Subject: Sailing survey drone, 20 boats a year

Hello,

We survey coastal waters for harbour authorities. Crewed launches cost us too much for slow, repeated runs, so we need an autonomous sailing catamaran drone that recharges itself at sea. Typical runs are 50 nautical miles at 1 to 3 knots. We plan on 20 boats a year. It's a mid-priced product: cost matters, but a lost boat costs more.

Limits for our trailer and shed are 3.5 m long, 2.3 m wide and 2.7 m from lowest to highest point, all fittings included. It may draw 0.5 m, and weigh 200 kg without payload. The payload is 30 kg of instruments, carried between the hulls.

It must stay under control in 20 m/s of wind, and keep steering when a following sea pushes it to 3 m/s. It must float with any one compartment holed. People will grab whatever stands tall on it, so allow 150 N sideways at the top.

Electronics draw 25 W on average and must run 72 hours without sun. Our chargers suit 25.6 V lithium batteries. We change batteries on the slipway by hand, so none may weigh over 7 kg. Electrical equipment is to be IP67.

It must carry our weather station and 5G aerial, both high up on standard 1"-14 marine mounts, and our 48 mm water sonde, with its measuring cell at least 100 mm under the surface. We also want cameras, depth sounding and a white all-round light. A stop button within reach from alongside must kill the drives but leave the radio alive.

The builder is a small marine works with the usual trades around it: foundry, sailmaker, laminator, machining, welding, sheet metal, plastics forming and moulding, joinery, printing, coating and electronics assembly.

Regards,
Survey operations

## Design

**What wind, water and hands do to it**

- Wind: a sail of 1.34 m² at 20 m/s feels 0.5 × 1.225 × 20² × 1.34 × 1.2 = 394 N. I use 400 N.
- Heel: that force acts about 1.44 m above the middle of the immersed hull side, so it heels the boat with 576 N m.
- Following sea: a rudder of 0.046 m² at 3 m/s feels 0.5 × 1,025 × 3² × 0.046 × 1.2 = 255 N, or roughly 250 N.
- Energy: 25 W × 72 h = 1,800 Wh.

**Decisions**

1. **Hulls 1,670 mm apart.** One hull lifts at 144 kg × 9.81 × 0.835 m = 1,180 N m, twice the heeling moment. At 1,200 mm the figure is 848 N m, and the solar roof, about 1,590 mm across, would overhang the hulls' outer sides, 1,470 mm apart. Using the whole 2.3 m would allow about 1,930 mm, but that lengthens the beams for stability I don't need.

2. **A rigid wing instead of cloth.** A cloth sail needs a winch and sheets, and it flogs and chafes through a 50-hour run with nobody aboard. A wing needs one turning shaft. Mine is 1,071 mm high, with a chord of 1,390 mm at the foot and 1,120 mm at the head. The shaft stands 585 mm behind the nose, so the tail sweeps a radius of 805 mm. The price is that the wind's force acts 270 mm ahead of the shaft: the wing doesn't feather by itself, and must be driven with 400 × 0.27 = 108 N m.

3. **A worm drive lying under the roof.** The geared motor gives 8 N m at 100 rpm. Through 50:1 at 40% efficiency the wing gets 160 N m at 12° a second. A spring brake on the motor holds it. An upright motor, 230 mm long on a 78 mm case, would hit the ridge 280 mm above the bridge if it stood behind the shaft, and beside the shaft it would rise into the open slot between the panels; hung below, it would sit in the spray. No cable climbs the shaft, so the wing needs no stop.

4. **Two bearings 213 mm apart.** The wind acts 768 mm above the upper bearing, so the shaft bends with 307 N m. A 316 tube of 40 mm, bored 32, has a section modulus of 3,710 mm³, which gives 83 MPa. The upper bearing takes 400 × (768 + 213) / 213 = 1.84 kN. A bracket ties its housing to the roof frame, so the rails under the gear case rock less.

5. **A wing of thin skins on foam lattices.** Solid cores of 150 g/l would weigh about 13 kg. Routed lattices come to about 3 kg by estimate, and leave the 1.35 mm ASA skin spans of 98 mm at most. Only the foot rib is fixed to the spar; the rest is free to grow along it, because ASA grows much more than aluminium in the sun.

6. **Hulls formed from ASA sheet.** Each hull is a left and a right shell. Both hulls are alike, so two one-sided tools serve 40 hulls a year. Laminate would be lighter, but each shell would hold its tool while it cures. The 5 mm sheet ends at 4.3 mm. Bonded straps back the seams, and five bulkheads make six rooms, the end ones filled with foam.

7. **A welded aluminium bridge that is also the roof.** Crossbeams of 60 × 40 × 3 mm carry two 130 W panels pitched at 24°. A day's 600 Wh needs about 2.5 hours of full sun from overhead, before losses. The payload clamps to the mid beam: 294 N × 1,450 / 4 over 7,157 mm³ is 15 MPa. Each foot has four M10 bolts; at 20 kN each and a friction of 0.15 they hold 12 kN. The 15 mm foot holes take up weld shrinkage.

8. **Four batteries instead of two.** Two packs of 50 Ah would weigh about 11 kg each. Four of 25 Ah weigh 5.6 kg each and hold 2,560 Wh. Each stands under its own lid, beside the bridge foot, so the bridge stays bolted during a change.

9. **Two rudders, no fins.** The deep hull sides resist leeway. With the water's force at half chord, 47 mm behind the stock, a rudder needs 250 × 0.047 = 12 N m; the actuator gives 15. The stock's tube ends 88 mm above the loaded waterline. One screw releases the whole rudder downwards.

10. **Two masts on the foredecks.** They are 30 × 3 mm aluminium tube. On a 150 mm riser the lamp would be partly hidden by the weather station over about 22°; on 250 mm it stands clear, with its top 66 mm above the station's. 150 N at the lamp's top bends the mast with 254 N m at its socket, or 162 MPa. Pushed fore or aft, it also twists the lamp's arm with 150 × 0.329 = 49 N m. Set screws alone may slip under that, so a 5 mm pin through tee and tube stands opposite each of them. At a radius of 15 mm it feels 3.3 kN, or 168 MPa in shear. Under each deck two aluminium arches carry the load into the hull sides. They are sized for 325 N m.

11. **Wiring that comes apart.** Leads under the lids have slack, so a lid can be lifted and unplugged. Masts unplug below deck. Bulkhead holes for cables lie 190 mm above the loaded waterline. Either of two stop buttons, wired in series, drops a relay that feeds only the drives. One sits in the port end of the aft beam, and would be out of reach from starboard; the other sits in the starboard end of the front beam.

**How the pieces are made at 20 boats a year**

- Shells, straps and wing skins: formed ASA on one-sided tools, which need draft and no undercuts.
- Bulkheads, ribs, trays and deck plates: laser-cut, then bent, grooved or tapped where needed, with no tooling of their own.
- Bridge: sawn tube, TIG welded. Mounting holes that locate other pieces are drilled afterwards from one jig, so weld distortion doesn't move them.
- Gear case, sleeve, shaft and rudder stocks: milled or turned.
- Rudder blades and switch plugs: printed nylon.
- Bought: worm set, bearings, seals, motor, actuators, batteries, panels, enclosures, connectors and instruments.

**Order of assembly**

1. Build bulkheads, trays and straps into a frame, bond it into one shell, then close the hull.
2. Cut the deck openings in the closed hull. Fit rudder, actuator, coamings and deck plates.
3. Weld, drill and coat the bridge; bolt it to both hulls.
4. Build the wing drive on the bench and bolt it in, then its bracket, the electronics boxes and the ridge.
5. Lower in the batteries, close the lids, and fit panels, sonde and masts.
6. Lower the wing onto the shaft, where a pin seats it one way round, and fit two cross bolts.

For service, four knobs and a plug free each solar panel.

**Check against the brief**

- Length 3.00 m, width 2.04 m over the lamp's arm, height 2.45 m: met.
- Draught: 0.44 m at the rudder tips by estimate; to be measured.
- Mass: the working figure is 144 kg, but formed sheet may bring it to about 165 kg. Both are under 200 kg; to be weighed.
- Payload 30 kg: met for strength, with 15 MPa at the middle of the mid beam and about 21 MPa if it hangs at the hole for the sonde's strut, against about 105 beside a weld; trim to be tested.
- Wind of 20 m/s: the drive has 160 N m for 108, the shaft 83 MPa of about 205 at yield, and stability 1,180 N m for 576, before waves and the wind on roof and hulls. The upper bearing's bracket can't take the full side load alone and relies on the stiff housing; their shares must be worked out, and control tested at sea.
- Steering at 3 m/s: 12 N m needed, 15 available; to be tested.
- 50 miles at 1 to 3 knots: at 1 knot this takes 50 h, within the battery's 72. Speed to be tested.
- 72 hours at 25 W, 25.6 V: met for the electronics, with 2,560 Wh for 1,800. The rest allows the drives about 10 W; their draw, and the panels' yield at sea, are to be worked out.
- Batteries under 7 kg: met, 5.6 kg.
- One compartment holed: the largest holds about 70 litres, and a hull has about 130 above the waterline, so it floats if the open cable holes stay dry; flooded trim to be worked out and tested.
- 150 N at the mast top: met for both masts, with at most 162 MPa in the tube and 143 MPa at the socket's thread relief, under the lamp, of 240 at yield; the PVC adapters see 21 of about 50. At the wing's head it bends the shaft with 195 N m, less than the wind does; the skins there are to be tested. Pins keep the side arms from twisting; the bought lamp and tees are to be tested under the same load.
- IP67: batteries, boxes, cameras, wing motor and stop buttons are bought to it; the rudder actuators, main switch, instruments and the whole boat are to be tested.
- Mounts, cameras and sounders: met. All-round light: met, with the lamp's lens 27 mm above the top of the weather station. Stop button: met, with one within reach from each side. But the brake then holds the wing as set, and the boat may sail on: what should happen then is a question for you. Sonde cell: about 126 mm deep at the lightest estimated draught with payload, and about 100 mm without it, with nothing left for heel: the strut must be longer.
- Cost: not costed.

Weak spots still open:

- The rudders touch ground first, so the boat needs a cradle ashore; can your trailer carry one?
- Without fins, leeway is unproven: work it out, and add fins if need be.
- The Wi-Fi whip clears the wing by only 15 mm; fit a shorter model if tilt and tolerances add up to more.
- A battery change means taking off a solar panel; please say if that suits your slipway.
- The electronics may reach about 50 °C in a hot calm; each unit's rating must cover it.

design.py (build123d, millimetres) builds the pieces and their assembly, and ends with product, the parts list, where each made piece names the folder of its shop programs. Its other words: bodies: what moves as one, the first standing still; joins: how the copies of a body hold; joints: a tree, each at 0 in the pose drawn; couples: gears, screws, belts and cables; cables: drawn only; order: each copy with the way it comes from, and how far; show: about six seconds of the product at work; yearly: how many are made in a year; spec: the ratings, loads, sizes and flows of such a product; drives: what moves each axis; tools: tool points with their payload; balances: it walks, flies, swims or balances. Part 1 of 4:

FILE: design.py
"""Autonomous sailing catamaran: two hulls, a bridge with a solar roof, one rigid wing and two rudders. The bow is +x, port is +y."""

import functools
import math
from bisect import bisect

from build123d import *


HULL_Y = 835
STERN, BOW = -1465, 1535
KEEL = [(STERN, 280), (-1230, 261), (-1000, 250), (-600, 242), (-300, 244), (200, 262), (700, 293), (1150, 325), (BOW, 352)]
DECK = [(STERN, 574), (-1150, 636), (-950, 666), (-430, 701), (100, 715), (500, 707), (940, 671), (BOW, 620)]
HALF_BREADTH = [(STERN, 46), (-1260, 82), (-1000, 112), (-700, 130), (-250, 135), (200, 130), (600, 113), (940, 85), (1250, 46), (BOW, 22)]
STERN_END, BOW_END = (350, 40, 55, 45), (590, 175, 25, 30)  # height of the tip; lengths over which keel, deck and sides round into it
FULLNESS = (3.6, 5.5)  # of the bilge and of the deck edge: 2 is an ellipse
CAMBER = 5  # of deck and bottom, and so the draft on the tool
OVERRUN = 9  # the faired skin runs this far past the centre plane
STATIONS = (0.05, 0.5, 1.6, 3.6, 6.5, 10, 15, 21, 28, 37, 48, 62, 80, 102, 130, 165, 210, 265, 335, 420, 520, 640, 780, 940, 1120, 1310)  # from each end
HULL_SHEET, HULL_WALL = 5, 4.3  # before and after forming
# Glue lines; the last lies between two trimmed halves. Formed edges are dressed to fit, and the adhesive fills up to 3 mm
BOND, CLOSE, BUTT = 0.2, 0.1, 0.16
EYE_X, EYE_Z, EYE_D, EYE_BORE, EYE_LENGTH = 1425, 577, 70, 58, 64
TEST_X, TEST_TURN, DRAIN_D = 275, -42, 12
DRAIN_XS = (-805, -600, -185, 345)  # bonded through the keel strap, at the lowest point of each open room
BULKHEADS, BULKHEAD_T = (-1370, -760, -230, 300, 1230), 6  # six rooms, the end ones filled with foam; the second and fourth stand beside the crossbeams
RING_FRAME_X, RING_FRAME_W = 720, 40  # halves the side panels of the long fore room
SEAM_STRAP_W, KEEL_SHEET, DECK_SHEET, SEAM_STRAP_T, KEEL_BOND = 50, 4, 3, 2.8, 0.25  # inside the seam: each shell laps 25 onto it, and is located by it
KEEL_STRAP, DECK_STRAPS = (-1415, 1330), ((-1195, -764), (-445, -15), (304, 908), (976, 1330))  # from and to
LEAKS = ((1, -1), (1, 1), (2, 1), (3, 1))  # bulkhead and face: a probe in the bilge of each open room
LEAK_PROBE, LEAK_RISE = (40, 14, 12), 19
WIRE_Z, POUR_Z, BULKHEAD_HOLE = 630, 540, 25  # cables and air pass above the level of a flooded room; the foam shuts its own holes

# Deck plates on raised coamings. Each coaming lies on a bed of polyurethane, and is bolted through the deck, metal to metal.
AFT_HATCH, MID_HATCH, POLE_X = -598, 138, 942
AFT_TOP, MID_TOP, FORE_TOP = 720, 740, 700
HATCH, FORE_HATCH = (310, 200, 12), (150, 120, 12)  # length, width, corner radius
HATCH_WAY, FORE_WAY = (260, 150, 40), (100, 72, 30)
HATCH_CUT, FORE_CUT = 140, 64  # one hole-saw cut each, through the closed hull
HATCH_SCREWS = [(x, y) for x in (-141, -47, 47, 141) for y in (-87, 87)]
FORE_SCREWS = [(x, y) for x in (-62, 0, 62) for y in (-50, 50)]
PLATE_T = 12
BED = 3  # 30 K move the deck 0.3 against a coaming's end, which shears the bed by 10%
DECK_SLEEVE, DECK_BOLT_HOLE = (6.4, 10, 12), 12  # sleeves set the bed and keep the bolts' preload off the deck, whose holes are wide; bedding fills them and seals each bolt in its sleeve
DECK_BOLT_L, DECK_BOLT_SINK, DECK_BOLT_LAND = 25, 11, 3  # the land lies between head and sleeve
BACKING, BACKING_X, DECK_BOLT_Y, DECK_BOLT_SEAT = (132, 12, 20), 145, 55, 1.5  # length, thickness, height, under both ends of a large coaming; the heads bear this far over the seam
POLE_FRAME, POLE_FRAME_X, POLE_BOLT_Y, POLE_BOLT_SEAT = (110, 18, 18), 62, 33, 3.5  # depth, leg and bar of two arches, which take a pole's 325 N m into the hull's sides at 2.5 kN a bolt
POLE_FRAME_BEVELS = (6, 7)  # degrees on the edges of the after and the forward arch
CORD, CORD_OFFSET, CORD_GROOVE = 3, 4.5, (4, 2.3)  # plates bear on metal, and squeeze the cord by 23%
BOLT_CAP = [(0, -5), (11, -5), (11, 0), (18, 0), (18, -7), (0, -7)]  # shuts the thread of a foot bolt from below
LID_X, HATCH_LID, LID_WAY = -66, (132, 132, 8), (112, 112, 24)  # a lid on the free end of each large plate, clear of foot and side rail
HATCH_LID_SCREWS, HATCH_LID_THREAD = [(x, y) for x in (-57, 57) for y in (-57, 57)], (9.4, 10.9)  # blind: depth tapped and drilled
PLUG_XS, PLUG_H, STEM, STEM_PITCH = (40, 0, -40), 48, 12, 1  # on the lid; signal sockets, vents and cameras have M12 x 1 stems
LARGE_STEM = (16, 1.5)  # battery sockets, the middle ones, and the glands under the poles
STEM_CORD, STEM_GROOVE = 1.5, (1.9, 1.15)  # an O-ring lies round the stem of each socket and vent; width and depth of its groove
FORE_VENT = (42, 22)

# Batteries. Each stands under a lid, and lifts straight out once the panel on that side is off; the bridge stays bolted.
PACK, PACK_CORNER, PACK_EDGE = (104, 104, 290), 20, 6  # its round edges lead it through the thwart and in between the tray's lips
TRAY_Z, TRAY_T, TRAY_W, TRAY_LIP = 305, 2, 109, 32
TRAY_L = BULKHEADS[2] - BULKHEADS[1] - BULKHEAD_T - CLOSE
TRAY_XS = ((BULKHEADS[1] + BULKHEADS[2]) / 2, (BULKHEADS[2] + BULKHEADS[3]) / 2)
LID_XS = (AFT_HATCH - LID_X, MID_HATCH + LID_X)
PACK_X = LID_XS[1] - TRAY_XS[1]  # from the middle of its tray
THWART_Z, THWART_L, THWART_PLAY = 500, 160, 1  # holds the pack above its middle, and ties the hull's sides
STRAP_W, STRAP_T, STRAP_SLOT, BUCKLE = 25, 1.2, (4, 28), (30, 32, 10)  # the strap runs under the tray and through the handle
PACK_SOCKET, PACK_HANDLE, HANDLE_X = (-24, 32), (84, 16, 40, 10), 20  # length, width, height, bar

# Steering: a blade under each stern, with its stock and actuator
RUDDER_X, RUDDER_RANGE = -1260, 35
BLADE_SPAN, BLADE_ROOT, BLADE_TIP, BLADE_THICK, BLADE_BALANCE = 254, 210, 150, 0.12, 0.24
TUBE_Z, TUBE_L, TUBE_D, TUBE_BORE = 258.2, 270, 40, 24  # ends 88 above the loaded waterline, and is the actuator's pilot
BUSH_D, BUSH_BORE, BUSH_L, BUSH_FLANGE = 30, 20.1, 22, 3  # the bore allows for the press and for swelling in water
STOCK_D, STOCK_PLAY, STOCK_SHOULDER, STOCK_TOP, TANG_D, TANG_L = 20, 0.08, 280, 329, 18, 90  # from the top of the blade
STOCK_HEAD, STOCK_KEY, STOCK_THREAD = 14, (5, 5, 32, 3, 2.3), 16  # DIN 6885; the key passes the bushes, so one screw lets the whole rudder drop out
STOCK_WASHER = (20, 2)
BLADE_PINS, PIN_D, PIN_L = (-25, -65), 5, 22
SHELF_Z, SHELF_T, SHELF_W, SHELF_LIP = 518, 2, 100, 25
SHELF_L, SHELF_X = BULKHEADS[1] - BULKHEADS[0] - BULKHEAD_T - CLOSE, (BULKHEADS[0] + BULKHEADS[1]) / 2
ACTUATOR_SCREWS = [(x, y) for x in (-26, 26) for y in (-33, 33)]
PORT_D, PORT_LAND, SADDLE_D, SOUNDER_D = 125, 2, 141, 24  # the port lies on a saddle, whose flat land stands this far over the crown of the deck

# Bridge: welded aluminium tube. Every hole that locates another piece is drilled after welding, from one jig that stands on the feet.
BEAM, RAIL, RAFTER = (60, 40, 3), (40, 40, 3), (40, 40, 2)  # width, height, wall
BEAM_OFFSET, BEAM_HALF = 72, 885
FRONT_BEAM, AFT_BEAM = MID_HATCH + BEAM_OFFSET, AFT_HATCH - BEAM_OFFSET
MID_BEAM = (FRONT_BEAM + AFT_BEAM) / 2
FOOT, FOOT_BOLTS = (130, 116, 6), [(x, y) for x in (-46, 46) for y in (-40, 40)]
FOOT_HOLE, FOOT_WASHER = 15, (10.5, 25, 4)  # each bolt floats 2.5 every way, for weld shrinkage and the hull's growth; DIN 7349
BEAM_Z = MID_TOP + FOOT[2] + BEAM[1] / 2
BRIDGE_TOP = BEAM_Z + BEAM[1] / 2
SIDE_RAIL_Y, DRIVE_RAIL_Y = 745, 71
SIDE_RAIL_L, DRIVE_RAIL_L = FRONT_BEAM - AFT_BEAM - BEAM[0], FRONT_BEAM - MID_BEAM - BEAM[0]
MID_BEAM_HALF = SIDE_RAIL_Y - RAIL[0] / 2
STRUT_Y, STRUT_L, STRUT_TOP, STRUT_BOLT = -330, 340, BRIDGE_TOP + 10, 18  # ends above the loaded waterline, z = 440
SWITCH_D, SWITCH_PLUG_T, SWITCH_CHEEK, SWITCH_SCREW = 22, 4, (8, 24), 12  # in the ends of the crossbeams: the main switch aft to starboard; the stop buttons aft to port and forward to starboard
SWITCH_PLUG_PLAY = 0.8  # for the scatter of tube and plug, and the powder coat in the beam's mouth
SWITCH_BARREL, SWITCH_ROOM, SWITCH_FLOOR, SWITCH_HOUSING_D = 14, 40, 8, 31  # a housing screws onto each barrel as its nut, and seals the terminals in
SWITCH_RING, SWITCH_RING_SEAT, SMALL_GLAND = (22, 2), (27, 1.55), (12, 1.5)  # the ring is squeezed by 22%
SWITCH_LEAD_Y, GROMMET_HOLE = 400, 14  # their leads run inside the beam
BEAM_DRAIN, BEAM_DRAIN_YS, VENT_D = 8, (-755, 0, 755), 5  # in the crossbeams' floors; the small holes vent the welds and drain the other tubes
MID_BEAM_VENT_Y = MID_BEAM_HALF - 40  # one at each end, since the boat heels both ways

# Roof
PITCH, EAVE_Y, EAVE_Z = 24, 786, 787  # the panel's lower edge, underneath
SIN, COS, TAN = (f(math.radians(PITCH)) for f in (math.sin, math.cos, math.tan))
PANEL, PANEL_X, CELLS, CELL = (1150, 690, 25), -270, (10, 6), 110
PANEL_SCREWS, PANEL_GLASS = (-180, 180), 23
KNOB, KNOB_SCREW_L, PANEL_SOCKET = (25, 16), 16, (18, 20)  # four knobs under the rafters and a plug free each panel, and open the way to the boxes
KNOB_SHANK = (10, 40)  # reaches through the rafter, and bears on its upper wall
FRAME_X = FRONT_BEAM - (BEAM[0] + RAFTER[0]) / 2
FRAME_XS = (FRAME_X, 2 * MID_BEAM - FRAME_X)
COLLAR_Z = 1046
COLLAR_HALF = EAVE_Y - (COLLAR_Z + RAFTER[1] / 2 / COS - EAVE_Z) / TAN
RAFTER_FOOT = (RAFTER[0], 68, 4)  # shuts the rafter's end, and is welded down the whole side of the rail
RAFTER_L = (MID_BEAM_HALF - RAFTER_FOOT[2] - COLLAR_HALF) / COS
PANEL_MIDDLE = (EAVE_Y - COLLAR_HALF) * COS + (COLLAR_Z - EAVE_Z) * SIN - PANEL[1] / 2  # along the rafter
GABLE_T, GABLE_TOP, GABLE_FOOT, GABLE_HALF, GABLE_LAP = 2, 1012, 800, 690, 12
GABLE_SCREWS = (115, 300, 480)
GABLE_WAY, GABLE_WAY_D = (115, 830), 20  # a spare way for a payload's lead, shut by a blind grommet
PAD_Y, PAD_D, PAD_T, TAB_W = 470, 50, 8, 160
TAB_SLOT = 10  # takes up what the roof frame strays from the crossbeam
TAB_HOLE = FRONT_BEAM - FRAME_X + RAFTER[0] / 2 + GABLE_T
RIDGE_AFT, RIDGE_FRONT, RIDGE_BOLT_Y = -792, 224, 17
RIDGE_Z = COLLAR_Z + (RAFTER[1] + BEAM[1]) / 2
RIDGE_TOP = RIDGE_Z + BEAM[1] / 2
CAMERAS, WHIP_X, RIDGE_PLUG_X = ((194, 0), (-170, 90), (-760, 180)), -700, -37  # place and heading
SHAFT_WAY, CAMERA_HOLE, CAMERA_ACCESS = 46, 12.5, 26  # a nut inside the ridge locks each camera on its heading
NETWORK, NETWORK_X, NETWORK_SCREW_X = (80, 40, 16), -300, 28  # a potted switch in the ridge brings the three cameras onto one lead
WHIP_L, WHIP_WAY_X = 125, -420  # its own coaxial lead leaves by the ridge's floor

WING_X, WING_Z, NOSE = 40, 1246, 585
TIER, FOOT_CHORD, HEAD_CHORD = 357, 1390, 1120
SPAN = 3 * TIER
WING_THICK, SKIN_SHEET, SKIN_WALL, SEAM, TAIL_R = 0.08, 1.5, 1.35, 2, 1.5
RIBS = ((0, 6), (TIER - 6, 12), (2 * TIER - 6, 12), (SPAN - 6, 6))  # height and thickness
RIB_WINDOWS = ((0.06, 0.2), (0.22, 0.36), (0.57, 0.76))  # parts of the chord
RIB_SHORT = 35  # the ribs end short of the trailing edge, where the wing breathes and drains
CORE_ENDS, CORE_BITE = (7, 50), (250, 10)  # a core ends short of nose and trailing edge, and clears the hub's flange (radius, depth)
CORE_BARS, CORE_WEBS, CORE_ROWS = (50, 84, 90), (10, 15), 3  # bars behind the nose seam, round the spar and at the tail; outer and inner webs. The skin spans 100 at most
CORE_CHANNEL, CORE_VENT = (58, 29), (12, 2)  # width and depth in each half: for spar, hub and pin; and to let each row of windows breathe at the trailing edge
SPAR_D, SPAR_WALL, SPAR_Z, SPAR_BOLTS = 48, 4, 1112, (22, 100)
SPAR_TOP, SPAR_SLIP = 2 * TIER + 50, 0.6  # only the foot rib is fast to the spar: the skins grow freely in the sun
HUB_D, HUB_L, HUB_FLANGE = 56, 50, (96, 4)  # takes the torque from the foot rib into the spar
SPAR_PIN, SPAR_PIN_SINK = (8, 12), 12  # in one wall of the spar; it drops into a slot in the shaft's top, which seats the wing, one way round only

# Wing drive; heights count from the underside of its case. The worm lies athwartships behind the shaft, with its motor to starboard
MODULE, WHEEL_TEETH, WORM_PITCH_D, PRESSURE_ANGLE, BACKLASH = 2.5, 50, 35, 20, 0.2
LEAD = math.pi * MODULE
CENTRES = (MODULE * WHEEL_TEETH + WORM_PITCH_D) / 2
WORM_Z, WORM_L, WORM_SEAT, WORM_NECK = 49, 48, 62, 26
WHEEL_D, WHEEL_W, WHEEL_BORE, WHEEL_HUB, HUB_TOP, WHEEL_HOLES = 134, 24, 44, 62, 72, (6, 88, 18)
BIG_KEY, SMALL_KEY = (12, 6, 45, 3.9, 2.2), (4, 4, 22, 2.5, 1.8)  # DIN 6885: width, height, length, depth in shaft and hub
MAIN_BEARING, WORM_BEARING, SHAFT_SEAL, STOCK_SEAL = (40, 80, 18), (20, 47, 14), (40, 55, 7), (20, 30, 7)  # 7208, 7204, DIN 3760
CASE_HALF, CASE_FRONT, CASE_AFT, CASE_H, CASE_FLOOR, CASE_CORNERS = 80, 88, -116, 78, 24, (8, 40)
WHEEL_ROOM, TROUGH, CASE_FILLET, CASE_MOUTH = 138, (120, 44), 11, 70
CASE_BOLTS = [(s * DRIVE_RAIL_Y, y) for y in (-95, 45) for s in (-1, 1)]
LID_T, LID_SPIGOT, LID_SCREWS = 10, 6, [(i * x, y) for x, y in ((70, -40), (45, -109), (58, 62)) for i in (-1, 1)]
SLEEVE_Z, SLEEVE_TOP, SLEEVE_BORE, SLEEVE_WAIST, SLEEVE_HEAD, SLEEVE_FLANGE = CASE_H + LID_T, 245, 72, 84, 104, (130, 12)
SEAT_GRIP = 0.02  # N7 seats in the gear case
SHIM = 0.5  # picked from 0.1 to 1 on assembly, for 0.02 of end play on the wing shaft and 0.05 on the worm
SPIGOT_L, SPIGOT_PLAY, RING_GROOVE = 8, 0.06, (76, 3.4)  # O-ring 75 x 2.5
TOP_BEARING = SLEEVE_TOP - SPIGOT_L - MAIN_BEARING[2]
SLEEVE_PCD, GLAND_PCD, COVER_PCD, MOTOR_PCD, CUP_PCD, SENSOR_PCD = 116, 92, 60, 80, 90, 46
GLAND_FLANGE, GLAND_TOP, GLAND_NECK = 8, 14, 64
SHAFT_FOOT, SHAFT_TOP, SHAFT_BORE, SHAFT_SHOULDER, SEAL_LAND, SHAFT_SPIGOT = 2, 620, 32, 48, 39.95, 39.8
WEEP_D, WEEP_Z = 4, 324  # under the spar's end: what seeps past the cross bolts stops on a plug in the bore, and leaves here
COVER_D, COVER_T, COVER_SPIGOT, COVER_RECESS = 72, 6, CASE_HALF - WORM_SEAT - WORM_BEARING[2], 38
MOUNT_D, MOUNT_T, MOUNT_NECK, MOTOR_PILOT = 92, 14, 4, 40
MOTOR_D, MOTOR_L, MOTOR_FLANGE, MOTOR_SHAFT, MOTOR_SOCKET = 63, 230, 8, (12, 32), (20, 18)
CUP_D, CUP_BODY, CUP_FLANGE, CUP_DEPTH, CUP_LEDGE, CUP_WELL, CUP_ROOMS = 100, 70, 6, 28, -10, -21, (58, 36)
CUP_SPIGOT, CUP_GROOVE, CUP_RING_Z = 5.5, (66.9, 2.7), 4.1  # O-ring 66 x 2
SENSOR_D, SENSOR_T, MAGNET, MAGNET_Z = 56, 1.6, (6, 2.5), -5.5  # the magnet is poled across, and runs 1.1 over the chip
STEADY_Z, STEADY_T, STEADY_W, STEADY_BACK, STEADY_BOLT_Y = 1016, 4, 150, -70, 55
STEADY_PACKER, STEADY_SLOT = (6.4, 18, 3), 12  # packers picked from 1 to 5, and slots across, take up what the welded frame strays
STEADY_FRONT = FRAME_X - RAFTER[0] / 2 - STEADY_PACKER[2] - WING_X

# Poles
POLE_D, POLE_WALL, POLE_SEAT = 30, 3, 8
POLE_Z = FORE_TOP + POLE_SEAT
MAST_TOP, AERIAL_TOP, AERIAL_WAY = 2240, 2190, 2030
SOCKET_D, SOCKET_H, SOCKET_THREAD = 40, 52, (30, 1.5)
SOCKET_DRAIN = 5  # rain stops at the gland in the socket's foot and leaves by the hole for the pin spanner
POLE_LEAD, POLE_LEAD_PCD, COAX = 4, 5.6, 5  # the leads pass the gland whole, each in its own hole of the seal
FOOT_PLUG, FOOT_PLUG_Z = (20, 56), 580  # and are plugged in the dry, under the deck
HEAD_THREAD, HEAD_THREAD_L, HEAD_BORE = (25.4, 1.814), 20, 14  # marine mount, 1"-14 UNS
COLLET, SLEEVE = (40, 34, 24), (38, 130, 85)  # head adapters: diameter, length, depth of the socket
ARMS, ARM_REACH, RISERS, ARM_WAY = ((2118, -1), (1968, 1)), 205, (250, 76), 14  # height and side; the lamp's riser lifts its lens over the weather station
TEE_D, TEE_L, TEE_REACH, TEE_STOP, TEE_SCREW = 36, 52, 42, 17, 31
TEE_PIN = (5, 10)  # opposite each set screw, through tee and tube; it stands 3 proud, so that it can be drawn, and clears the leads
ARM_L = ARM_REACH + TEE_L / 2 - TEE_STOP

# Equipment under the roof
DECK_AFT, DECK_FRONT, DECK_HALF, DECK_T, DECK_LIP, DECK_SCREW_Y = -690, -105, 240, 2, 13, 220
POWER_X, CONTROL_X, BOX_Z = -440, -215, BRIDGE_TOP + DECK_T
BOX, BOX_WALL, BOX_LID, GLAND_Z = (200, 400, 95), 4, 20, 80
BOX_FEET, BOX_POSTS, BOX_BOSSES = ([(i * x, j * y) for i in (-1, 1) for j in (-1, 1)] for x, y in ((86, 212), (89, 189), (75, 168)))
POWER_GLANDS, CONTROL_GLANDS = (-56, -28, 0, 28, 56), (-65, -39, -13, 13, 39, 65)
POWER_ROWS, CONTROL_ROWS = (POWER_GLANDS, POWER_GLANDS), (CONTROL_GLANDS, CONTROL_GLANDS)  # starboard and port; one lead to a gland
CHASSIS, CHASSIS_Z, STANDOFF = (170, 356, 2), 10, 10
UNIT_Y, UNIT_EAR, CHARGER, ROUTER, NAVIGATOR = 125, 55, (96, 100, 40), (96, 90, 32), (96, 90, 28)
BOARD, BOARD_HOLES = (170, 130, 2), [(x, y) for x in (-78, 0, 78) for y in (-40, 40)]
TERMINAL_Y, TERMINAL_H, NAVIGATOR_SOCKET = 55, 12, (77, 0)
BOARD_TOP = CHASSIS_Z + STANDOFF + BOARD[2]

# Metric screws: pitch, clearance hole, cap head
PITCHES = {3: 0.5, 4: 0.7, 5: 0.8, 6: 1, 8: 1.25, 10: 1.5}
CLEAR = {3: 3.4, 4: 4.5, 5: 5.5, 6: 6.6, 8: 9, 10: 11}
CAP_HEAD = {3: 5.5, 4: 7, 5: 8.5, 6: 10, 8: 13}
CLINCH = {4: (5.4, 7.9, 2), 5: (6.4, 8.7, 2)}  # shank, body, height
ACCESS = {4: 9, 6: 11, 8: 17}  # lets a head, with its washer, through the near wall of a tube
SINK_D, TAPPER, PILOT, STANDOFF_D = 13.44, 4.2, 3.3, 4.2

UP, DOWN = (Align.CENTER, Align.CENTER, Align.MIN), (Align.CENTER, Align.CENTER, Align.MAX)
SIDES = (-1, 1)


# ---------------------------------------------------------------- helpers

def facing(origin, z, x=None):
    """The place whose z axis points along z."""
    return Plane(origin, x_dir=x or ((1, 0, 0) if abs(z[0]) < 1e-9 else (0, 1, 0)), z_dir=z).location


def circle_of(count, pcd, start=0, centre=(0, 0)):
    turns = (math.radians(start + 360 * k / count) for k in range(count))
    return [(centre[0] + pcd / 2 * math.cos(t), centre[1] + pcd / 2 * math.sin(t)) for t in turns]


def drill(face, spots, d, depth):
    """Holes that go down from a face, which is a height or a place."""
    with Locations(face if isinstance(face, Location) else (0, 0, face)), Locations(*spots):
        Cylinder(d / 2, depth, align=DOWN, mode=Mode.SUBTRACT)


def tap(face, spots, d, depth):
    """Blind threads, drilled three pitches deeper."""
    drill(face, spots, d, depth)
    drill(face, spots, d - PITCHES[d], depth + 3 * PITCHES[d])


def chamfered(corners):
    """(diameter, z) round a turned section; a third number chamfers that corner."""
    points = []
    for k, (d, z, *size) in enumerate(corners):
        if not size:
            points.append((d, z))
        for d1, z1, *_ in (corners[k - 1], corners[(k + 1) % len(corners)]) if size else ():
            share = size[0] / math.hypot((d1 - d) / 2, z1 - z)
            points.append((d + (d1 - d) * share, z + (z1 - z) * share))
    return points


def turned(corners):
    with BuildSketch(Plane.XZ) as section:
        with BuildLine():
            Polyline([(d / 2, z) for d, z in chamfered(corners)], close=True)
        make_face()
    return section.sketch


def folded(points, t, plane):
    """The section of a strip of thickness t, bent to an inner radius of t along its middle line."""
    with BuildSketch(plane) as section:
        with BuildLine():
            FilletPolyline(points, radius=1.5 * t)
        trace(line_width=t)
    return section.sketch


def box_tube(size, x):
    w, h, wall = size
    with BuildSketch(Plane.YZ.offset(x)) as section:
        RectangleRounded(w, h, wall + 1)
        RectangleRounded(w - 2 * wall, h - 2 * wall, 1, mode=Mode.SUBTRACT)
    return section.sketch


def round_tube(d, wall):
    with BuildSketch() as section:
        Circle(d / 2)
        Circle(d / 2 - wall, mode=Mode.SUBTRACT)
    return section.sketch


def mitre(x, angle, keep):
    split(bisect_by=Plane((x, 0, 0), z_dir=(1, -math.tan(math.radians(angle)), 0)), keep=keep)


def keyway(bore, key, z, length):
    """Broached in a hub, on its +x side."""
    with Locations((0, 0, z)):
        Box(bore / 2 + key[4], key[0], length, align=(Align.MIN, Align.CENTER, Align.MIN), mode=Mode.SUBTRACT)


def key_seat(d, key, z):
    """The floor of a shaft's key seat, on its +x side."""
    with BuildSketch(Plane.YZ.offset(d / 2 - key[3])) as seat:
        with Locations((0, z)):
            SlotOverall(key[2], key[0], rotation=90)
    return seat.sketch


def foil(nose, chord, thick, inset=0):
    """One side of a symmetric NACA section from nose to tail, moved inward by inset."""
    height = lambda u: 5 * thick * chord * (0.2969 * u - 0.126 * u**2 - 0.3516 * u**4 + 0.2843 * u**6 - 0.1036 * u**8)
    points = []
    for u in ((k / 24) ** 1.3 for k in range(25)):
        normal = Vector((height(u + 1e-5) - height(u - 1e-5)) / 2e-5, 2 * chord * u).normalized()
        points.append((nose - chord * u * u - inset * normal.X, height(u) - inset * normal.Y))
    return points


def batten(points):
    return Edge.make_spline(points, parameters=list(range(len(points))))


# ---------------------------------------------------------------- hull

def fair(table, x):
    """The smooth line through a table of offsets."""
    k = min(max(bisect([row[0] for row in table], x) - 1, 0), len(table) - 2)
    beside = lambda i: (table[max(i - 1, 0)], table[min(i + 1, len(table) - 1)])
    p, q = ((b[1] - a[1]) / (b[0] - a[0]) for a, b in (beside(k), beside(k + 1)))
    (x0, a), (x1, b) = table[k:k + 2]
    h, t = x1 - x0, (x - x0) / (x1 - x0)
    return (1 + 2 * t) * (1 - t) ** 2 * a + t * (1 - t) ** 2 * h * p + t * t * (3 - 2 * t) * b + t * t * (t - 1) * h * q


def hull_point(x, turn, inset=0):
    """A point of the port side, from keel (-90) to deck (90), moved inward by inset."""
    if inset:
        return hull_point(x, turn) - hull_normal(x, turn) * inset
    tip, *runs = BOW_END if x > 0 else STERN_END
    below, above, across = (math.sqrt(1 - max(1 - min(BOW - x, x - STERN) / run, 0) ** 2) for run in runs)
    keel, deck = tip + (fair(KEEL, x) - tip) * below, tip + (fair(DECK, x) - tip) * above
    c, s, n = math.cos(math.radians(turn)), math.sin(math.radians(turn)), FULLNESS[turn > 0]
    r = (abs(c) ** n + abs(s) ** n) ** (-1 / n)
    y = (fair(HALF_BREADTH, x) + OVERRUN) * across * r * c
    return Vector(x, y - OVERRUN, (keel + deck) / 2 + ((deck - keel) / 2 - y * math.tan(math.radians(CAMBER))) * r * s)


def hull_normal(x, turn):
    around = hull_point(x, turn + 0.01) - hull_point(x, turn - 0.01)
    return around.cross(hull_point(x + 0.01, turn) - hull_point(x - 0.01, turn)).normalized()


def on_seam(x, table, way):
    """The place on deck (way 1) or keel (way -1) whose z axis points out of the hull."""
    slope = (fair(table, x + 1) - fair(table, x - 1)) / 2
    return facing((x, 0, fair(table, x)), (-way * slope, 0, way), (1, 0, slope))


INSPECTION, SOUNDER = on_seam(RUDDER_X, DECK, 1), on_seam(POLE_X, KEEL, -1)
DRAINS = [on_seam(x, KEEL, -1) for x in DRAIN_XS]
BACKINGS = [on_seam(x + s * BACKING_X, DECK, 1) for x in (AFT_HATCH, MID_HATCH) for s in SIDES]
POLE_FRAMES = [Pos(x, 0, fair(DECK, x)) for x in (POLE_X - POLE_FRAME_X, POLE_X + POLE_FRAME_X)]
BOLT_ROWS = [*((place * Pos(0, 0, DECK_BOLT_SEAT), DECK_BOLT_Y) for place in BACKINGS), *((place * Pos(0, 0, POLE_BOLT_SEAT), POLE_BOLT_Y) for place in POLE_FRAMES)]
DECK_BOLTS = [row * Pos(0, s * y) for row, y in BOLT_ROWS for s in SIDES]  # where their heads bear
SLEEVE_FOOT = -DECK_BOLT_LAND - DECK_SLEEVE[2]
_spot, _way = hull_point(TEST_X, TEST_TURN), hull_normal(TEST_X, TEST_TURN)
TEST_PLUG = facing((_spot.X, -_spot.Y, _spot.Z), (_way.X, -_way.Y, _way.Z), (_way.Y, _way.X, 0))
KEEL_OPENINGS = [(SOUNDER, SOUNDER_D + CLOSE, 15), (facing((RUDDER_X, 0, fair(KEEL, RUDDER_X)), (0, 0, -1)), TUBE_D + BOND, 15), *((place, DRAIN_D + CLOSE, 12) for place in DRAINS)]


def hull_openings(side):
    """Place, diameter and reach to each side of the holes in the shell on that side. All are cut after the halves are bonded, and none overlaps another."""
    return [
        *((Pos(x, 0, fair(DECK, x)), HATCH_CUT, 25) for x in LID_XS),
        *((place * Pos(0, 0, -8), DECK_BOLT_HOLE, 8) for place in DECK_BOLTS if place.position.Y * side > 0),
        (Pos(POLE_X, 0, fair(DECK, POLE_X)), FORE_CUT, 25),
        (INSPECTION, PORT_D + BOND, 30),
        *KEEL_OPENINGS,
        (facing((EYE_X, side * 25, EYE_Z), (0, side, 0)), EYE_D + BOND, 24),
        *([(TEST_PLUG, DRAIN_D + CLOSE, 12)] if side < 0 else []),
    ]


def beside_seam(x, y, way, inset):
    """The point of deck (way 1) or bottom (way -1) that lies y to port of the seam, inset from the skin."""
    low, high = 20, 89.99
    for _ in range(24):
        turn = (low + high) / 2
        low, high = (turn, high) if hull_point(x, way * turn, inset).Y > y else (low, turn)
    point = hull_point(x, way * turn, inset)
    return Vector(x, y, point.Z - (point.X - x) * (hull_point(x + 1, way * turn, inset) - point).Z)


def seam_band(ends, way, half, outer, inner):
    """A band along the seam, between two insets from the skin."""
    count = math.ceil((ends[1] - ends[0]) / 70)
    sections = []
    for x in (ends[0] + k * (ends[1] - ends[0]) / count for k in range(count + 1)):
        port = [[beside_seam(x, k * half / 5, way, inset) for k in range(6)] for inset in (outer, inner)]
        starboard = [[Vector(x, -p.Y, p.Z) for p in row] for row in port]
        sections.append(Wire([*map(batten, port + starboard), *(Edge.make_line(a[-1], b[-1]) for a, b in (port, starboard))]))
    return Solid.make_loft(sections)


STRAP_INNER = HULL_WALL + KEEL_BOND + SEAM_STRAP_T


def seam_strap(ends, way, openings=()):
    with BuildPart() as piece:
        add(seam_band(ends, way, SEAM_STRAP_W / 2, HULL_WALL + (BOND if way > 0 else KEEL_BOND), STRAP_INNER))
        for place, d, reach in openings:
            with Locations(place):
                Cylinder(d / 2, 2 * reach, mode=Mode.SUBTRACT)
    return piece.part


def make_keel_strap():
    return seam_strap(KEEL_STRAP, -1, KEEL_OPENINGS)


def make_stern_deck_strap():
    return seam_strap(DECK_STRAPS[0], 1)


def make_mid_deck_strap():
    return seam_strap(DECK_STRAPS[1], 1)


def make_fore_deck_strap():
    return seam_strap(DECK_STRAPS[2], 1)


def make_bow_deck_strap():
    return seam_strap(DECK_STRAPS[3], 1)


@functools.cache
def hull_body(inset, past=0):
    """The port half of the hull as a solid, inset from its skin, reaching past the centre plane."""
    frames = (*(STERN + e for e in STATIONS), (STERN + BOW) / 2, *(BOW - e for e in STATIONS[::-1]))
    skin = Shell.make_loft([Wire([batten([hull_point(x, turn, inset) for turn in range(-90, 91, 6)])]) for x in frames]).face()
    block = Solid.make_box(BOW - STERN + 40, 160, 560, Plane((STERN - 20, -past, 200)))
    return min(block.split(skin, Keep.ALL), key=lambda solid: len(solid.faces()))


def shell(side):
    with BuildPart() as piece:
        add(hull_body(0, -BUTT / 2))
        add(hull_body(HULL_WALL, 2), mode=Mode.SUBTRACT)
        if side < 0:
            mirror(about=Plane.XZ, mode=Mode.REPLACE)
        for place, d, reach in hull_openings(side):
            with Locations(place):
                Cylinder(d / 2, 2 * reach, mode=Mode.SUBTRACT)
    return piece.part


def make_left_shell():
    return shell(1)


def make_right_shell():
    return shell(-1)


def frame_outline(x, t=BULKHEAD_T):
    """Lies flat: x is the boat's y and y its height. The edge clears the shell on both faces."""
    def edge(turn):
        point, normal = hull_point(x, turn), hull_normal(x, turn)
        inset = (HULL_WALL + CLOSE / 2 + t / 2 * abs(normal.X)) / (1 - normal.X**2)
        return point.Y - inset * normal.Y, point.Z - inset * normal.Z

    side = [edge(turn) for turn in range(-90, 91, 6)]
    with BuildSketch() as outline:
        add(Face(Wire([batten(side), Edge.make_line(side[-1], side[0])])))
        split(bisect_by=Plane.YZ)
        for way, (start, end) in ((-1, KEEL_STRAP), *((1, ends) for ends in DECK_STRAPS)):
            if start < x < end:
                half = SEAM_STRAP_W / 2 + BOND
                notch = [(y, way * min(way * beside_seam(x + s * t / 2, y, way, STRAP_INNER + CLOSE).Z for s in SIDES)) for y in (k * half / 5 for k in range(6))]
                beyond_skin = [notch[-1], (half, notch[0][1] + way * 20), (0, notch[0][1] + way * 20), notch[0]]
                add(Face(Wire([batten(notch), *(Edge.make_line(a, b) for a, b in zip(beyond_skin, beyond_skin[1:]))])), mode=Mode.SUBTRACT)
        mirror(about=Plane.YZ)
    return outline.sketch


def bulkhead(k):
    """It is notched for the seam straps."""
    with BuildPart() as piece:
        extrude(frame_outline(BULKHEADS[k]), BULKHEAD_T, dir=(0, 0, 1))
        if k != 2:
            drill(BULKHEAD_T, [(0, WIRE_Z if k in (1, 3) else POUR_Z)], BULKHEAD_HOLE, BULKHEAD_T)
    return piece.part


def make_ring_frame():
    keel, deck, width = fair(KEEL, RING_FRAME_X), fair(DECK, RING_FRAME_X), 2 * (fair(HALF_BREADTH, RING_FRAME_X) - RING_FRAME_W)
    with BuildPart() as piece:
        extrude(frame_outline(RING_FRAME_X), BULKHEAD_T, dir=(0, 0, 1))
        with BuildSketch(), Locations((0, (keel + deck) / 2)):
            RectangleRounded(round(width), round(deck - keel) - 2 * RING_FRAME_W, RING_FRAME_W)
        extrude(amount=BULKHEAD_T, mode=Mode.SUBTRACT)
        drill(BULKHEAD_T, [(0, round(keel) + 20)], 10, BULKHEAD_T)  # limber hole
    return piece.part


def make_stern_bulkhead():
    return bulkhead(0)


def make_aft_bulkhead():
    return bulkhead(1)


def make_mid_bulkhead():
    return bulkhead(2)


def make_fore_bulkhead():
    return bulkhead(3)


def make_bow_bulkhead():
    return bulkhead(4)


def end_foam(x, keep, straps):
    with BuildPart() as piece:
        add(hull_body(HULL_WALL + BOND))
        split(bisect_by=Plane.YZ.offset(x), keep=keep)
        mirror(about=Plane.XZ)
        drill(facing((EYE_X, 50, EYE_Z), (0, 1, 0)), [(0, 0)], EYE_D + BOND, 100)
        for way, ends in straps:
            add(seam_band(ends, way, SEAM_STRAP_W / 2 + BOND, 1, STRAP_INNER + BOND), mode=Mode.SUBTRACT)
    return piece.part


EYE = [(EYE_BORE, -EYE_LENGTH / 2, 3), (EYE_D, -EYE_LENGTH / 2, 1.5), (EYE_D, EYE_LENGTH / 2, 1.5), (EYE_BORE, EYE_LENGTH / 2, 3)]


def make_bow_eye():
    with BuildPart() as piece:
        revolve(turned(EYE), Axis.Z)
    return piece.part


def beyond(way, by=CORD_OFFSET):
    """A rounded rectangle that runs round a way."""
    return way[0] + 2 * by, way[1] + 2 * by, way[2] + by


def under_deck(x, size, place, lift=BOND):
    """All that lies under the port side of the deck and a layer on it, over an area round x, as seen from a place."""
    frames = [[hull_point(x + k * size[0] / 14, turn, -lift) for turn in range(0, 91, 2)] for k in range(-8, 9)]
    deck = Plane(place).to_local_coords(Shell.make_loft([Wire([batten(frame)]) for frame in frames]).face())
    return min(Solid.make_box(size[0] + 2, size[1] / 2 + 2, 100, Plane((-size[0] / 2 - 1, -1, -90))).split(deck, Keep.ALL), key=lambda solid: solid.center().Z)


def bolt_rows(x, top):
    """Where the heads of a coaming's deck bolts bear, seen from its origin: the middle of each pair, and the two spots."""
    return [(Pos(-x, 0, PLATE_T - top) * row, [(0, s * y) for s in SIDES]) for row, y in BOLT_ROWS if abs(row.position.X - x) < HATCH[0] / 2]


def half_frame(size, way):
    with BuildSketch() as outline:
        RectangleRounded(*size)
        RectangleRounded(*way, mode=Mode.SUBTRACT)
        split(bisect_by=Plane.XZ, keep=Keep.BOTTOM)
    return outline.sketch


def cord_groove(way, x=0):
    with BuildSketch() as groove, Locations((x, 0)):
        RectangleRounded(*beyond(way, CORD_OFFSET + CORD_GROOVE[0] / 2))
        RectangleRounded(*beyond(way, CORD_OFFSET - CORD_GROOVE[0] / 2), mode=Mode.SUBTRACT)
    return groove.sketch


def coaming(x, top, size, way, screws):
    """Its origin is the middle of its top face; its underside follows the deck, and is spot-faced for the sleeves."""
    below = under_deck(x, size, Pos(x, 0, top - PLATE_T), BED)
    with BuildPart() as piece:
        extrude(half_frame(size, way), 80, dir=(0, 0, -1))
        add(below, mode=Mode.SUBTRACT)
        mirror(about=Plane.XZ)
        extrude(cord_groove(way), -CORD_GROOVE[1], mode=Mode.SUBTRACT)
        drill(0, screws, 6, 80)
        for row, spots in bolt_rows(x, top):
            drill(row * Pos(0, 0, 40), spots, DECK_BOLT_SINK, 40)
            drill(row, spots, CLEAR[6], DECK_BOLT_LAND)
            drill(row * Pos(0, 0, -DECK_BOLT_LAND), spots, DECK_BOLT_SINK, 20)
    return piece.part


def make_aft_coaming():
    return coaming(AFT_HATCH, AFT_TOP, HATCH, HATCH_WAY, HATCH_SCREWS)


def make_mid_coaming():
    return coaming(MID_HATCH, MID_TOP, HATCH, HATCH_WAY, HATCH_SCREWS)


def make_fore_coaming():
    return coaming(POLE_X, FORE_TOP, FORE_HATCH, FORE_WAY, FORE_SCREWS)


def make_backing_bar():
    """Lies flat: x is the boat's y, and y counts up from the seam. Its edge follows the inside of the deck, and its ends step down under the sleeves."""
    length, t, height = BACKING
    crown = [(y, min(beside_seam(p.X, y, 1, HULL_WALL + CLOSE / 2).Z - p.Z for p in (place.position for place in BACKINGS))) for y in (k * length / 10 for k in range(6))]
    foot = [crown[-1], (length / 2, -HULL_WALL - height), (0, -HULL_WALL - height), crown[0]]
    with BuildPart() as piece:
        with BuildSketch():
            add(Face(Wire([batten(crown), *(Edge.make_line(a, b) for a, b in zip(foot, foot[1:]))])))
            with Locations((DECK_BOLT_Y - SLEEVE_ROOM, DECK_BOLT_SEAT + SLEEVE_FOOT)):
                Rectangle(length, height, align=Align.MIN, mode=Mode.SUBTRACT)
            mirror(about=Plane.YZ)
        extrude(amount=t, dir=(0, 0, 1))
        drill(BACKING_FOOT, [(s * DECK_BOLT_Y, 0) for s in SIDES], 6, height)
    return piece.part


BACKING_FOOT = facing((0, -HULL_WALL - BACKING[2], BACKING[1] / 2), (0, -1, 0))
SLEEVE_ROOM = DECK_BOLT_HOLE / 2 + 1


def arch_top(k):
    """The underside of a pole frame's bar."""
    return facing((0, POLE_FRAMES[k].position.Z + POLE_BOLT_SEAT + SLEEVE_FOOT - POLE_FRAME[2], BACKING[1] / 2), (0, -1, 0))


def arch_edge(k, depth=0):
    """The port edge of a pole frame, so far ahead of its after face. It is bevelled as the hull narrows, and clears the shell on both faces."""
    x, bevel, edge = POLE_FRAMES[k].position.X - BACKING[1] / 2, math.tan(math.radians(POLE_FRAME_BEVELS[k])), []
    for turn in range(0, 91, 3):
        point, normal = hull_point(x, turn), hull_normal(x, turn)
        across = math.hypot(normal.Y, normal.Z)
        inset = (HULL_WALL + CLOSE / 2) / across + BACKING[1] * max(normal.X / across - bevel, 0) + depth * bevel
        edge.append((point.Y - inset * normal.Y / across, point.Z - inset * normal.Z / across))
    return edge


def arch_section(k, depth):
    edge = [Vector(*point, depth) for point in arch_edge(k, depth)]
    back = [edge[-1], Vector(edge[-1].X, edge[0].Y, depth), edge[0]]
    return Face(Wire([batten(edge), *(Edge.make_line(a, b) for a, b in zip(back, back[1:]))]))


def pole_frame(k):
    """Lies flat, as a bulkhead does. Its legs are bonded down both sides of the hull; its crown is cut flat, under the seam strap and the sleeves."""
    (x, _, deck), (depth, leg, bar), top = POLE_FRAMES[k].position, POLE_FRAME, arch_top(k).position.Y
    with BuildPart() as piece:
        loft([arch_section(k, z) for z in (0, BACKING[1])], ruled=True)
        with BuildSketch():
            with Locations((0, deck)):
                Rectangle(HATCH[1], depth, align=(Align.MIN, Align.MAX))
            with Locations((0, top + bar)):
                Rectangle(2 * (POLE_BOLT_Y + SLEEVE_ROOM), bar, align=(Align.CENTER, Align.MIN), mode=Mode.SUBTRACT)
            with Locations((0, top)):
                RectangleRounded(2 * round(fair(HALF_BREADTH, x) - HULL_WALL - leg), 2 * depth, 16, align=(Align.CENTER, Align.MAX), mode=Mode.SUBTRACT)
        extrude(amount=BACKING[1], dir=(0, 0, 1), mode=Mode.INTERSECT)
        mirror(about=Plane.YZ)
        drill(arch_top(k), [(s * POLE_BOLT_Y, 0) for s in SIDES], 6, bar)
    return piece.part


def make_aft_pole_frame():
    return pole_frame(0)


def make_fore_pole_frame():
    return pole_frame(1)


def make_port_saddle():
    with BuildPart() as piece:
        with Locations((0, 0, PORT_LAND)):
            Box(SADDLE_D + 4, (SADDLE_D + 1) / 2, 60, align=(Align.CENTER, Align.MIN, Align.MAX))
        add(under_deck(RUDDER_X, (SADDLE_D + 10, SADDLE_D), INSPECTION), mode=Mode.SUBTRACT)
        mirror(about=Plane.XZ)
        with Locations((0, 0, PORT_LAND)):
            Cylinder(SADDLE_D / 2, 60, align=DOWN, mode=Mode.INTERSECT)
        drill(PORT_LAND, [(0, 0)], PORT_D + BOND, 60)
    return piece.part


FOOT_THREADS, PLUG_THREADS = [(BEAM_OFFSET + x, y) for x, y in FOOT_BOLTS], [(x, 0) for x in PLUG_XS]
LID_THREADS = [(LID_X + x, y) for x, y in HATCH_LID_SCREWS]


def make_hatch_plate():
    """Stays on for good, as the hard point of the bridge."""
    with BuildPart() as piece:
        with BuildSketch():
            RectangleRounded(*HATCH)
            with Locations((LID_X, 0)):
                RectangleRounded(*LID_WAY, mode=Mode.SUBTRACT)
        extrude(amount=-PLATE_T)
        with Locations(*HATCH_SCREWS):
            CounterSinkHole(CLEAR[6] / 2, SINK_D / 2, counter_sink_angle=90)
        drill(0, FOOT_THREADS, 10, PLATE_T)
        extrude(cord_groove(LID_WAY, LID_X), -CORD_GROOVE[1], mode=Mode.SUBTRACT)
        for d, depth in zip((5, 5 - PITCHES[5]), HATCH_LID_THREAD):
            drill(0, LID_THREADS, d, depth)
    return piece.part


def flat_plate(size, t, holes):
    """Its origin is the middle of its top face."""
    with BuildPart() as piece:
        with BuildSketch():
            RectangleRounded(*size)
        extrude(amount=-t)
        for spots, d in holes:
            drill(0, spots, d, t)
    return piece.part


def make_hatch_lid():
    return flat_plate((*HATCH_LID[:2], 9), HATCH_LID[2], [(HATCH_LID_SCREWS, CLEAR[5]), (PLUG_THREADS[::2], STEM), (PLUG_THREADS[1:2], LARGE_STEM[0])])


def make_fore_plate():
    return flat_plate(FORE_HATCH, PLATE_T, [(FORE_SCREWS, CLEAR[6]), ([(0, 0)], SOCKET_THREAD[0]), ([FORE_VENT], STEM)])


def make_bolt_cap():
    with BuildPart() as piece:
        revolve(turned(BOLT_CAP), Axis.Z)
    return piece.part


def pan(length, width, lip, t, holes=(), windows=()):
    """Four lips fold toward +z; the end ones are bonded to the bulkheads."""
    channel = lambda span: [(-(span - t) / 2, lip), (-(span - t) / 2, t / 2), ((span - t) / 2, t / 2), ((span - t) / 2, lip)]
    with BuildPart() as piece:
        extrude(folded(channel(width), t, Plane.YZ), length / 2 - 3 * t, both=True)
        extrude(folded(channel(length), t, Plane.XZ), width / 2 - 3 * t, both=True)
        for spots, d in holes:
            drill(t, spots, d, t)
        for x, size in windows:
            with BuildSketch(), Locations((x, 0)):
                RectangleRounded(*size)
            extrude(amount=t, mode=Mode.SUBTRACT)
    return piece.part


STRAP_XS = [s * (PACK[0] / 2 + 1) for s in SIDES]
TRAY_WINDOWS = [*((PACK_X + x, (*STRAP_SLOT, 1.5)) for x in STRAP_XS), (-138, (190, 70, 20)), (174, (118, 70, 20))]  # the large ones open the bilge to a hand
SHELF_HOLES = [([(RUDDER_X - SHELF_X, 0)], TUBE_D + BOND), ([(RUDDER_X - SHELF_X + x, y) for x, y in ACTUATOR_SCREWS], CLINCH[5][0])]


def make_battery_tray():
    return pan(TRAY_L, TRAY_W, TRAY_LIP, TRAY_T, windows=TRAY_WINDOWS)


def make_steering_shelf():
    return pan(SHELF_L, SHELF_W, SHELF_LIP, SHELF_T, SHELF_HOLES)


def inside_breadth(x, z):
    """How far to port the inside of the shell lies, less a glue line."""
    low, high = -60, 60
    for _ in range(24):
        turn = (low + high) / 2
        point = hull_point(x, turn, HULL_WALL + CLOSE)
        low, high = (turn, high) if point.Z < z else (low, turn)
    return point.Y

def thwart(x):
    """Its origin lies on the pack's axis."""
    port = [(u, min(inside_breadth(x + u, THWART_Z + z) for z in (0, BULKHEAD_T))) for u in (k * THWART_L / 4 for k in range(-2, 3))]
    starboard = [(u, -y) for u, y in port]
    with BuildPart() as piece:
        with BuildSketch():
            add(Face(Wire([batten(port), Edge.make_line(port[-1], starboard[-1]), batten(starboard[::-1]), Edge.make_line(starboard[0], port[0])])))
            RectangleRounded(PACK[0] + 2 * THWART_PLAY, PACK[1] + 2 * THWART_PLAY, PACK_CORNER + THWART_PLAY, mode=Mode.SUBTRACT)
            RectangleRounded(2 * STRAP_XS[1] + 2 * STRAP_SLOT[0], STRAP_SLOT[1], 2, mode=Mode.SUBTRACT)
        extrude(amount=BULKHEAD_T, dir=(0, 0, 1))
    return piece.part


def make_aft_thwart():
    return thwart(LID_XS[0])


def make_mid_thwart():
    return thwart(LID_XS[1])


# ---------------------------------------------------------------- steering

SEAL_FLOOR = TUBE_L - BUSH_L - STOCK_SEAL[2] - 1
RUDDER_TUBE = [(BUSH_D, 0, 0.5), (TUBE_D, 0, 0.5), (TUBE_D, TUBE_L, 0.5), (BUSH_D, TUBE_L, 0.5), (BUSH_D, SEAL_FLOOR), (TUBE_BORE, SEAL_FLOOR), (TUBE_BORE, BUSH_L + 1), (BUSH_D, BUSH_L + 1)]
BUSH = [(BUSH_BORE, -BUSH_L, 0.5), (BUSH_D + 0.08, -BUSH_L, 0.8), (BUSH_D + 0.08, 0), (TUBE_D - 1, 0), (TUBE_D - 1, BUSH_FLANGE, 0.5), (BUSH_BORE, BUSH_FLANGE, 0.5)]
STOCK = [(0, -TANG_L), (TANG_D, -TANG_L, 1), (TANG_D, 0), (STOCK_D - STOCK_PLAY, 0, 0.3), (STOCK_D - STOCK_PLAY, STOCK_SHOULDER, 1), (STOCK_HEAD - 0.03, STOCK_SHOULDER),
         (STOCK_HEAD - 0.03, STOCK_TOP, 1), (0, STOCK_TOP)]
STOCK_KEY_Z = (STOCK_SHOULDER + STOCK_TOP) / 2


def make_rudder_tube():
    with BuildPart() as piece:
        revolve(turned(RUDDER_TUBE), Axis.Z)
    return piece.part


def make_rudder_bush():
    with BuildPart() as piece:
        revolve(turned(BUSH), Axis.Z)
    return piece.part


def make_rudder_stock():
    with BuildPart() as piece:
        revolve(turned(STOCK), Axis.Z)
        side = facing((0, -STOCK_D / 2, 0), (0, -1, 0))
        drill(side, [(0, z) for z in BLADE_PINS], PIN_D, STOCK_D)
        extrude(key_seat(STOCK_HEAD, STOCK_KEY, STOCK_KEY_Z), STOCK_KEY[1], mode=Mode.SUBTRACT)
        tap(STOCK_TOP, [(0, 0)], 6, STOCK_THREAD)
    return piece.part


def make_rudder_blade():
    def level(z, chord):
        side = [Vector(x, y + 0.6 * (k / 24) ** 2, z) for k, (x, y) in enumerate(foil(BLADE_BALANCE * chord, chord, BLADE_THICK))]
        outline = [Vector(p.X, -p.Y, z) for p in side[:0:-1]] + side
        return Face(Wire([batten(outline), Edge.make_line(outline[-1], outline[0])]))

    with BuildPart() as piece:
        loft([level(-BLADE_SPAN, BLADE_TIP), level(0, BLADE_ROOT)], ruled=True)
        drill(0, [(0, 0)], TANG_D + BOND, TANG_L + 1)
        drill(facing((0, -20, 0), (0, -1, 0)), [(0, z) for z in BLADE_PINS], PIN_D + 2 * BOND, 40)
    return piece.part


def make_stock_washer():
    with BuildPart() as piece:
        extrude(round_tube(STOCK_WASHER[0], (STOCK_WASHER[0] - CLEAR[6]) / 2), STOCK_WASHER[1])
    return piece.part


# ---------------------------------------------------------------- bridge and roof; every box tube lies along its own x

PAD_HOLES = [(s * PAD_Y, 0) for s in SIDES]
BEAM_FLOOR, BEAM_DRAINS = facing((0, 0, -BEAM[1] / 2), (0, 0, -1)), [(y, 0) for y in BEAM_DRAIN_YS]
BEAM_FACES = [facing((0, s * BEAM[0] / 2, 0), (0, s, 0)) for s in SIDES]  # forward, aft
SWITCH_LEADS, SWITCH_SCREWS = ([(s * y, 0) for s in SIDES] for y in (SWITCH_LEAD_Y, BEAM_HALF - SWITCH_SCREW))


def crossbeam():
    with BuildPart() as piece:
        extrude(box_tube(BEAM, -BEAM_HALF), 2 * BEAM_HALF)
        drill(BEAM_FLOOR, BEAM_DRAINS, BEAM_DRAIN, BEAM[2] + 1)
        drill(BEAM[1] / 2, PAD_HOLES, PILOT, BEAM[2] + 1)
    return piece.part


def make_crossbeam():
    """Its starboard end holds a stop button, whose lead leaves on the port side."""
    with BuildPart() as piece:
        add(crossbeam())
        drill(BEAM_FACES[1], [(SWITCH_LEAD_Y, 0)], GROMMET_HOLE, BEAM[2] + 1)
        drill(BEAM_FACES[1], SWITCH_SCREWS[:1], CLEAR[4], BEAM[0])
    return piece.part


def make_aft_crossbeam():
    with BuildPart() as piece:
        add(crossbeam())
        drill(BEAM[1] / 2, [(s * DECK_SCREW_Y, 0) for s in SIDES], PILOT, BEAM[2] + 1)
        drill(BEAM_FACES[0], SWITCH_LEADS, GROMMET_HOLE, BEAM[2] + 1)
        drill(BEAM_FACES[0], SWITCH_SCREWS, CLEAR[4], BEAM[0])
    return piece.part


SWITCH_PLUG_SIDES = [facing((s * BEAM[0] / 2, 0, -SWITCH_SCREW), (s, 0, 0)) for s in SIDES]


def make_switch_plug():
    """Two cheeks go into the beam, beside the switch's housing."""
    w, h, wall = BEAM
    with BuildPart() as piece:
        with BuildSketch():
            RectangleRounded(w - 2 * wall - SWITCH_PLUG_PLAY, h - 2 * wall - SWITCH_PLUG_PLAY, 1.5)
            Rectangle(w - 2 * wall - 2 * SWITCH_CHEEK[0], h, mode=Mode.SUBTRACT)
        extrude(amount=-SWITCH_CHEEK[1])
        chamfer(piece.edges().group_by(Axis.Z)[0], 0.8)
        with BuildSketch():
            RectangleRounded(w, h, wall + 1)
        extrude(amount=SWITCH_PLUG_T)
        drill(SWITCH_PLUG_T, [(0, 0)], SWITCH_D + 0.4, SWITCH_PLUG_T)  # IEC 60947 22 mm panel hole
        drill(SWITCH_PLUG_T, [(s * 15, wall + 2 - h / 2) for s in SIDES], 4, SWITCH_PLUG_T)  # drain the beam's low end at heel
        drill(SWITCH_PLUG_SIDES[0], [(0, 0)], PILOT, w)
    return piece.part


SWITCH_HOUSING_L = SWITCH_ROOM + SWITCH_FLOOR
SWITCH_HOUSING = [(SWITCH_RING_SEAT[0], 0), (SWITCH_HOUSING_D, 0, 0.3), (SWITCH_HOUSING_D, SWITCH_HOUSING_L, 1), (SMALL_GLAND[0], SWITCH_HOUSING_L), (SMALL_GLAND[0], SWITCH_ROOM), (SWITCH_D - 1, SWITCH_ROOM),
                  (SWITCH_D - 1, SWITCH_BARREL), (SWITCH_D, SWITCH_BARREL), (SWITCH_D, SWITCH_RING_SEAT[1]), SWITCH_RING_SEAT]


def make_switch_housing():
    with BuildPart() as piece:
        revolve(turned(SWITCH_HOUSING), Axis.Z)
    return piece.part


MID_BEAM_VENTS = [(s * MID_BEAM_VENT_Y, 0) for s in SIDES]


def make_mid_beam():
    with BuildPart() as piece:
        extrude(box_tube(BEAM, -MID_BEAM_HALF), 2 * MID_BEAM_HALF)
        drill(BEAM_FLOOR, MID_BEAM_VENTS, VENT_D, BEAM[2] + 1)
        drill(BEAM[1] / 2, [(s * DECK_SCREW_Y, 0) for s in SIDES], PILOT, BEAM[2] + 1)
        drill(BEAM[1] / 2, [(STRUT_Y, 0)], POLE_D + BOND, BEAM[1])
    return piece.part


RAIL_FLOOR = facing((0, 0, -RAIL[1] / 2), (0, 0, -1))


def make_side_rail():
    with BuildPart() as piece:
        extrude(box_tube(RAIL, -SIDE_RAIL_L / 2), SIDE_RAIL_L)
        drill(RAIL_FLOOR, [(0, 0)], VENT_D, RAIL[2] + 1)
    return piece.part


DRIVE_RAIL_X = (FRONT_BEAM + MID_BEAM) / 2
RAIL_BOLTS = [(WING_X - DRIVE_RAIL_X + y, 0) for x, y in CASE_BOLTS if x > 0]


def make_drive_rail():
    with BuildPart() as piece:
        extrude(box_tube(RAIL, -DRIVE_RAIL_L / 2), DRIVE_RAIL_L)
        drill(RAIL_FLOOR, [(0, 0)], VENT_D, RAIL[2] + 1)
        drill(RAIL[1] / 2, RAIL_BOLTS, CLEAR[8], RAIL[1])
        drill(0, RAIL_BOLTS, ACCESS[8], RAIL[1])
    return piece.part


RAFTER_VENT = facing((RAFTER_L - 40, -RAFTER[0] / 2, 0), (0, -1, 0))


def make_rafter():
    with BuildPart() as piece:
        extrude(box_tube(RAFTER, -20), RAFTER_L + 40)
        mitre(0, -PITCH / 2, Keep.TOP)
        mitre(RAFTER_L, -PITCH, Keep.BOTTOM)
        drill(RAFTER_VENT, [(0, 0)], VENT_D, RAFTER[2] + 1)
        drill(RAFTER[1] / 2, [(x, 0) for x in GABLE_SCREWS], PILOT, RAFTER[1])
        for s, d in zip(SIDES, (ACCESS[6], CLEAR[6])):
            drill(facing((PANEL_MIDDLE, s * RAFTER[0] / 2, 0), (0, s, 0)), [(x, 0) for x in PANEL_SCREWS], d, RAFTER[0] / 2)
    return piece.part


def make_rafter_foot():
    with BuildPart() as piece:
        with BuildSketch():
            RectangleRounded(*RAFTER_FOOT[:2], 3, align=(Align.CENTER, Align.MIN))
        extrude(amount=RAFTER_FOOT[2])
    return piece.part


def make_collar():
    with BuildPart() as piece:
        extrude(box_tube(RAFTER, -COLLAR_HALF - 20), 2 * COLLAR_HALF + 40)
        mitre(-COLLAR_HALF, -PITCH / 2, Keep.TOP)
        mitre(COLLAR_HALF, PITCH / 2, Keep.BOTTOM)
        drill(RAFTER[1] / 2, [(s * STEADY_BOLT_Y, 0) for s in SIDES], ACCESS[6], RAFTER[1] / 2)
        drill(0, [(s * STEADY_BOLT_Y, 0) for s in SIDES], CLEAR[6], RAFTER[1] / 2)
        drill(facing((0, RAFTER[0] / 2, 0), (0, 1, 0)), [(s * RIDGE_BOLT_Y, 0) for s in SIDES], PILOT, RAFTER[0] / 2)
    return piece.part


RIDGE_BOLTS = [(x, s * RIDGE_BOLT_Y) for x in FRAME_XS for s in SIDES]
CAMERA_SPOTS, RIDGE_STEMS = [(x, 0) for x, _ in CAMERAS], [(WHIP_X, 0), (RIDGE_PLUG_X, 0)]
NETWORK_SCREWS = [(NETWORK_X + s * NETWORK_SCREW_X, 0) for s in SIDES]
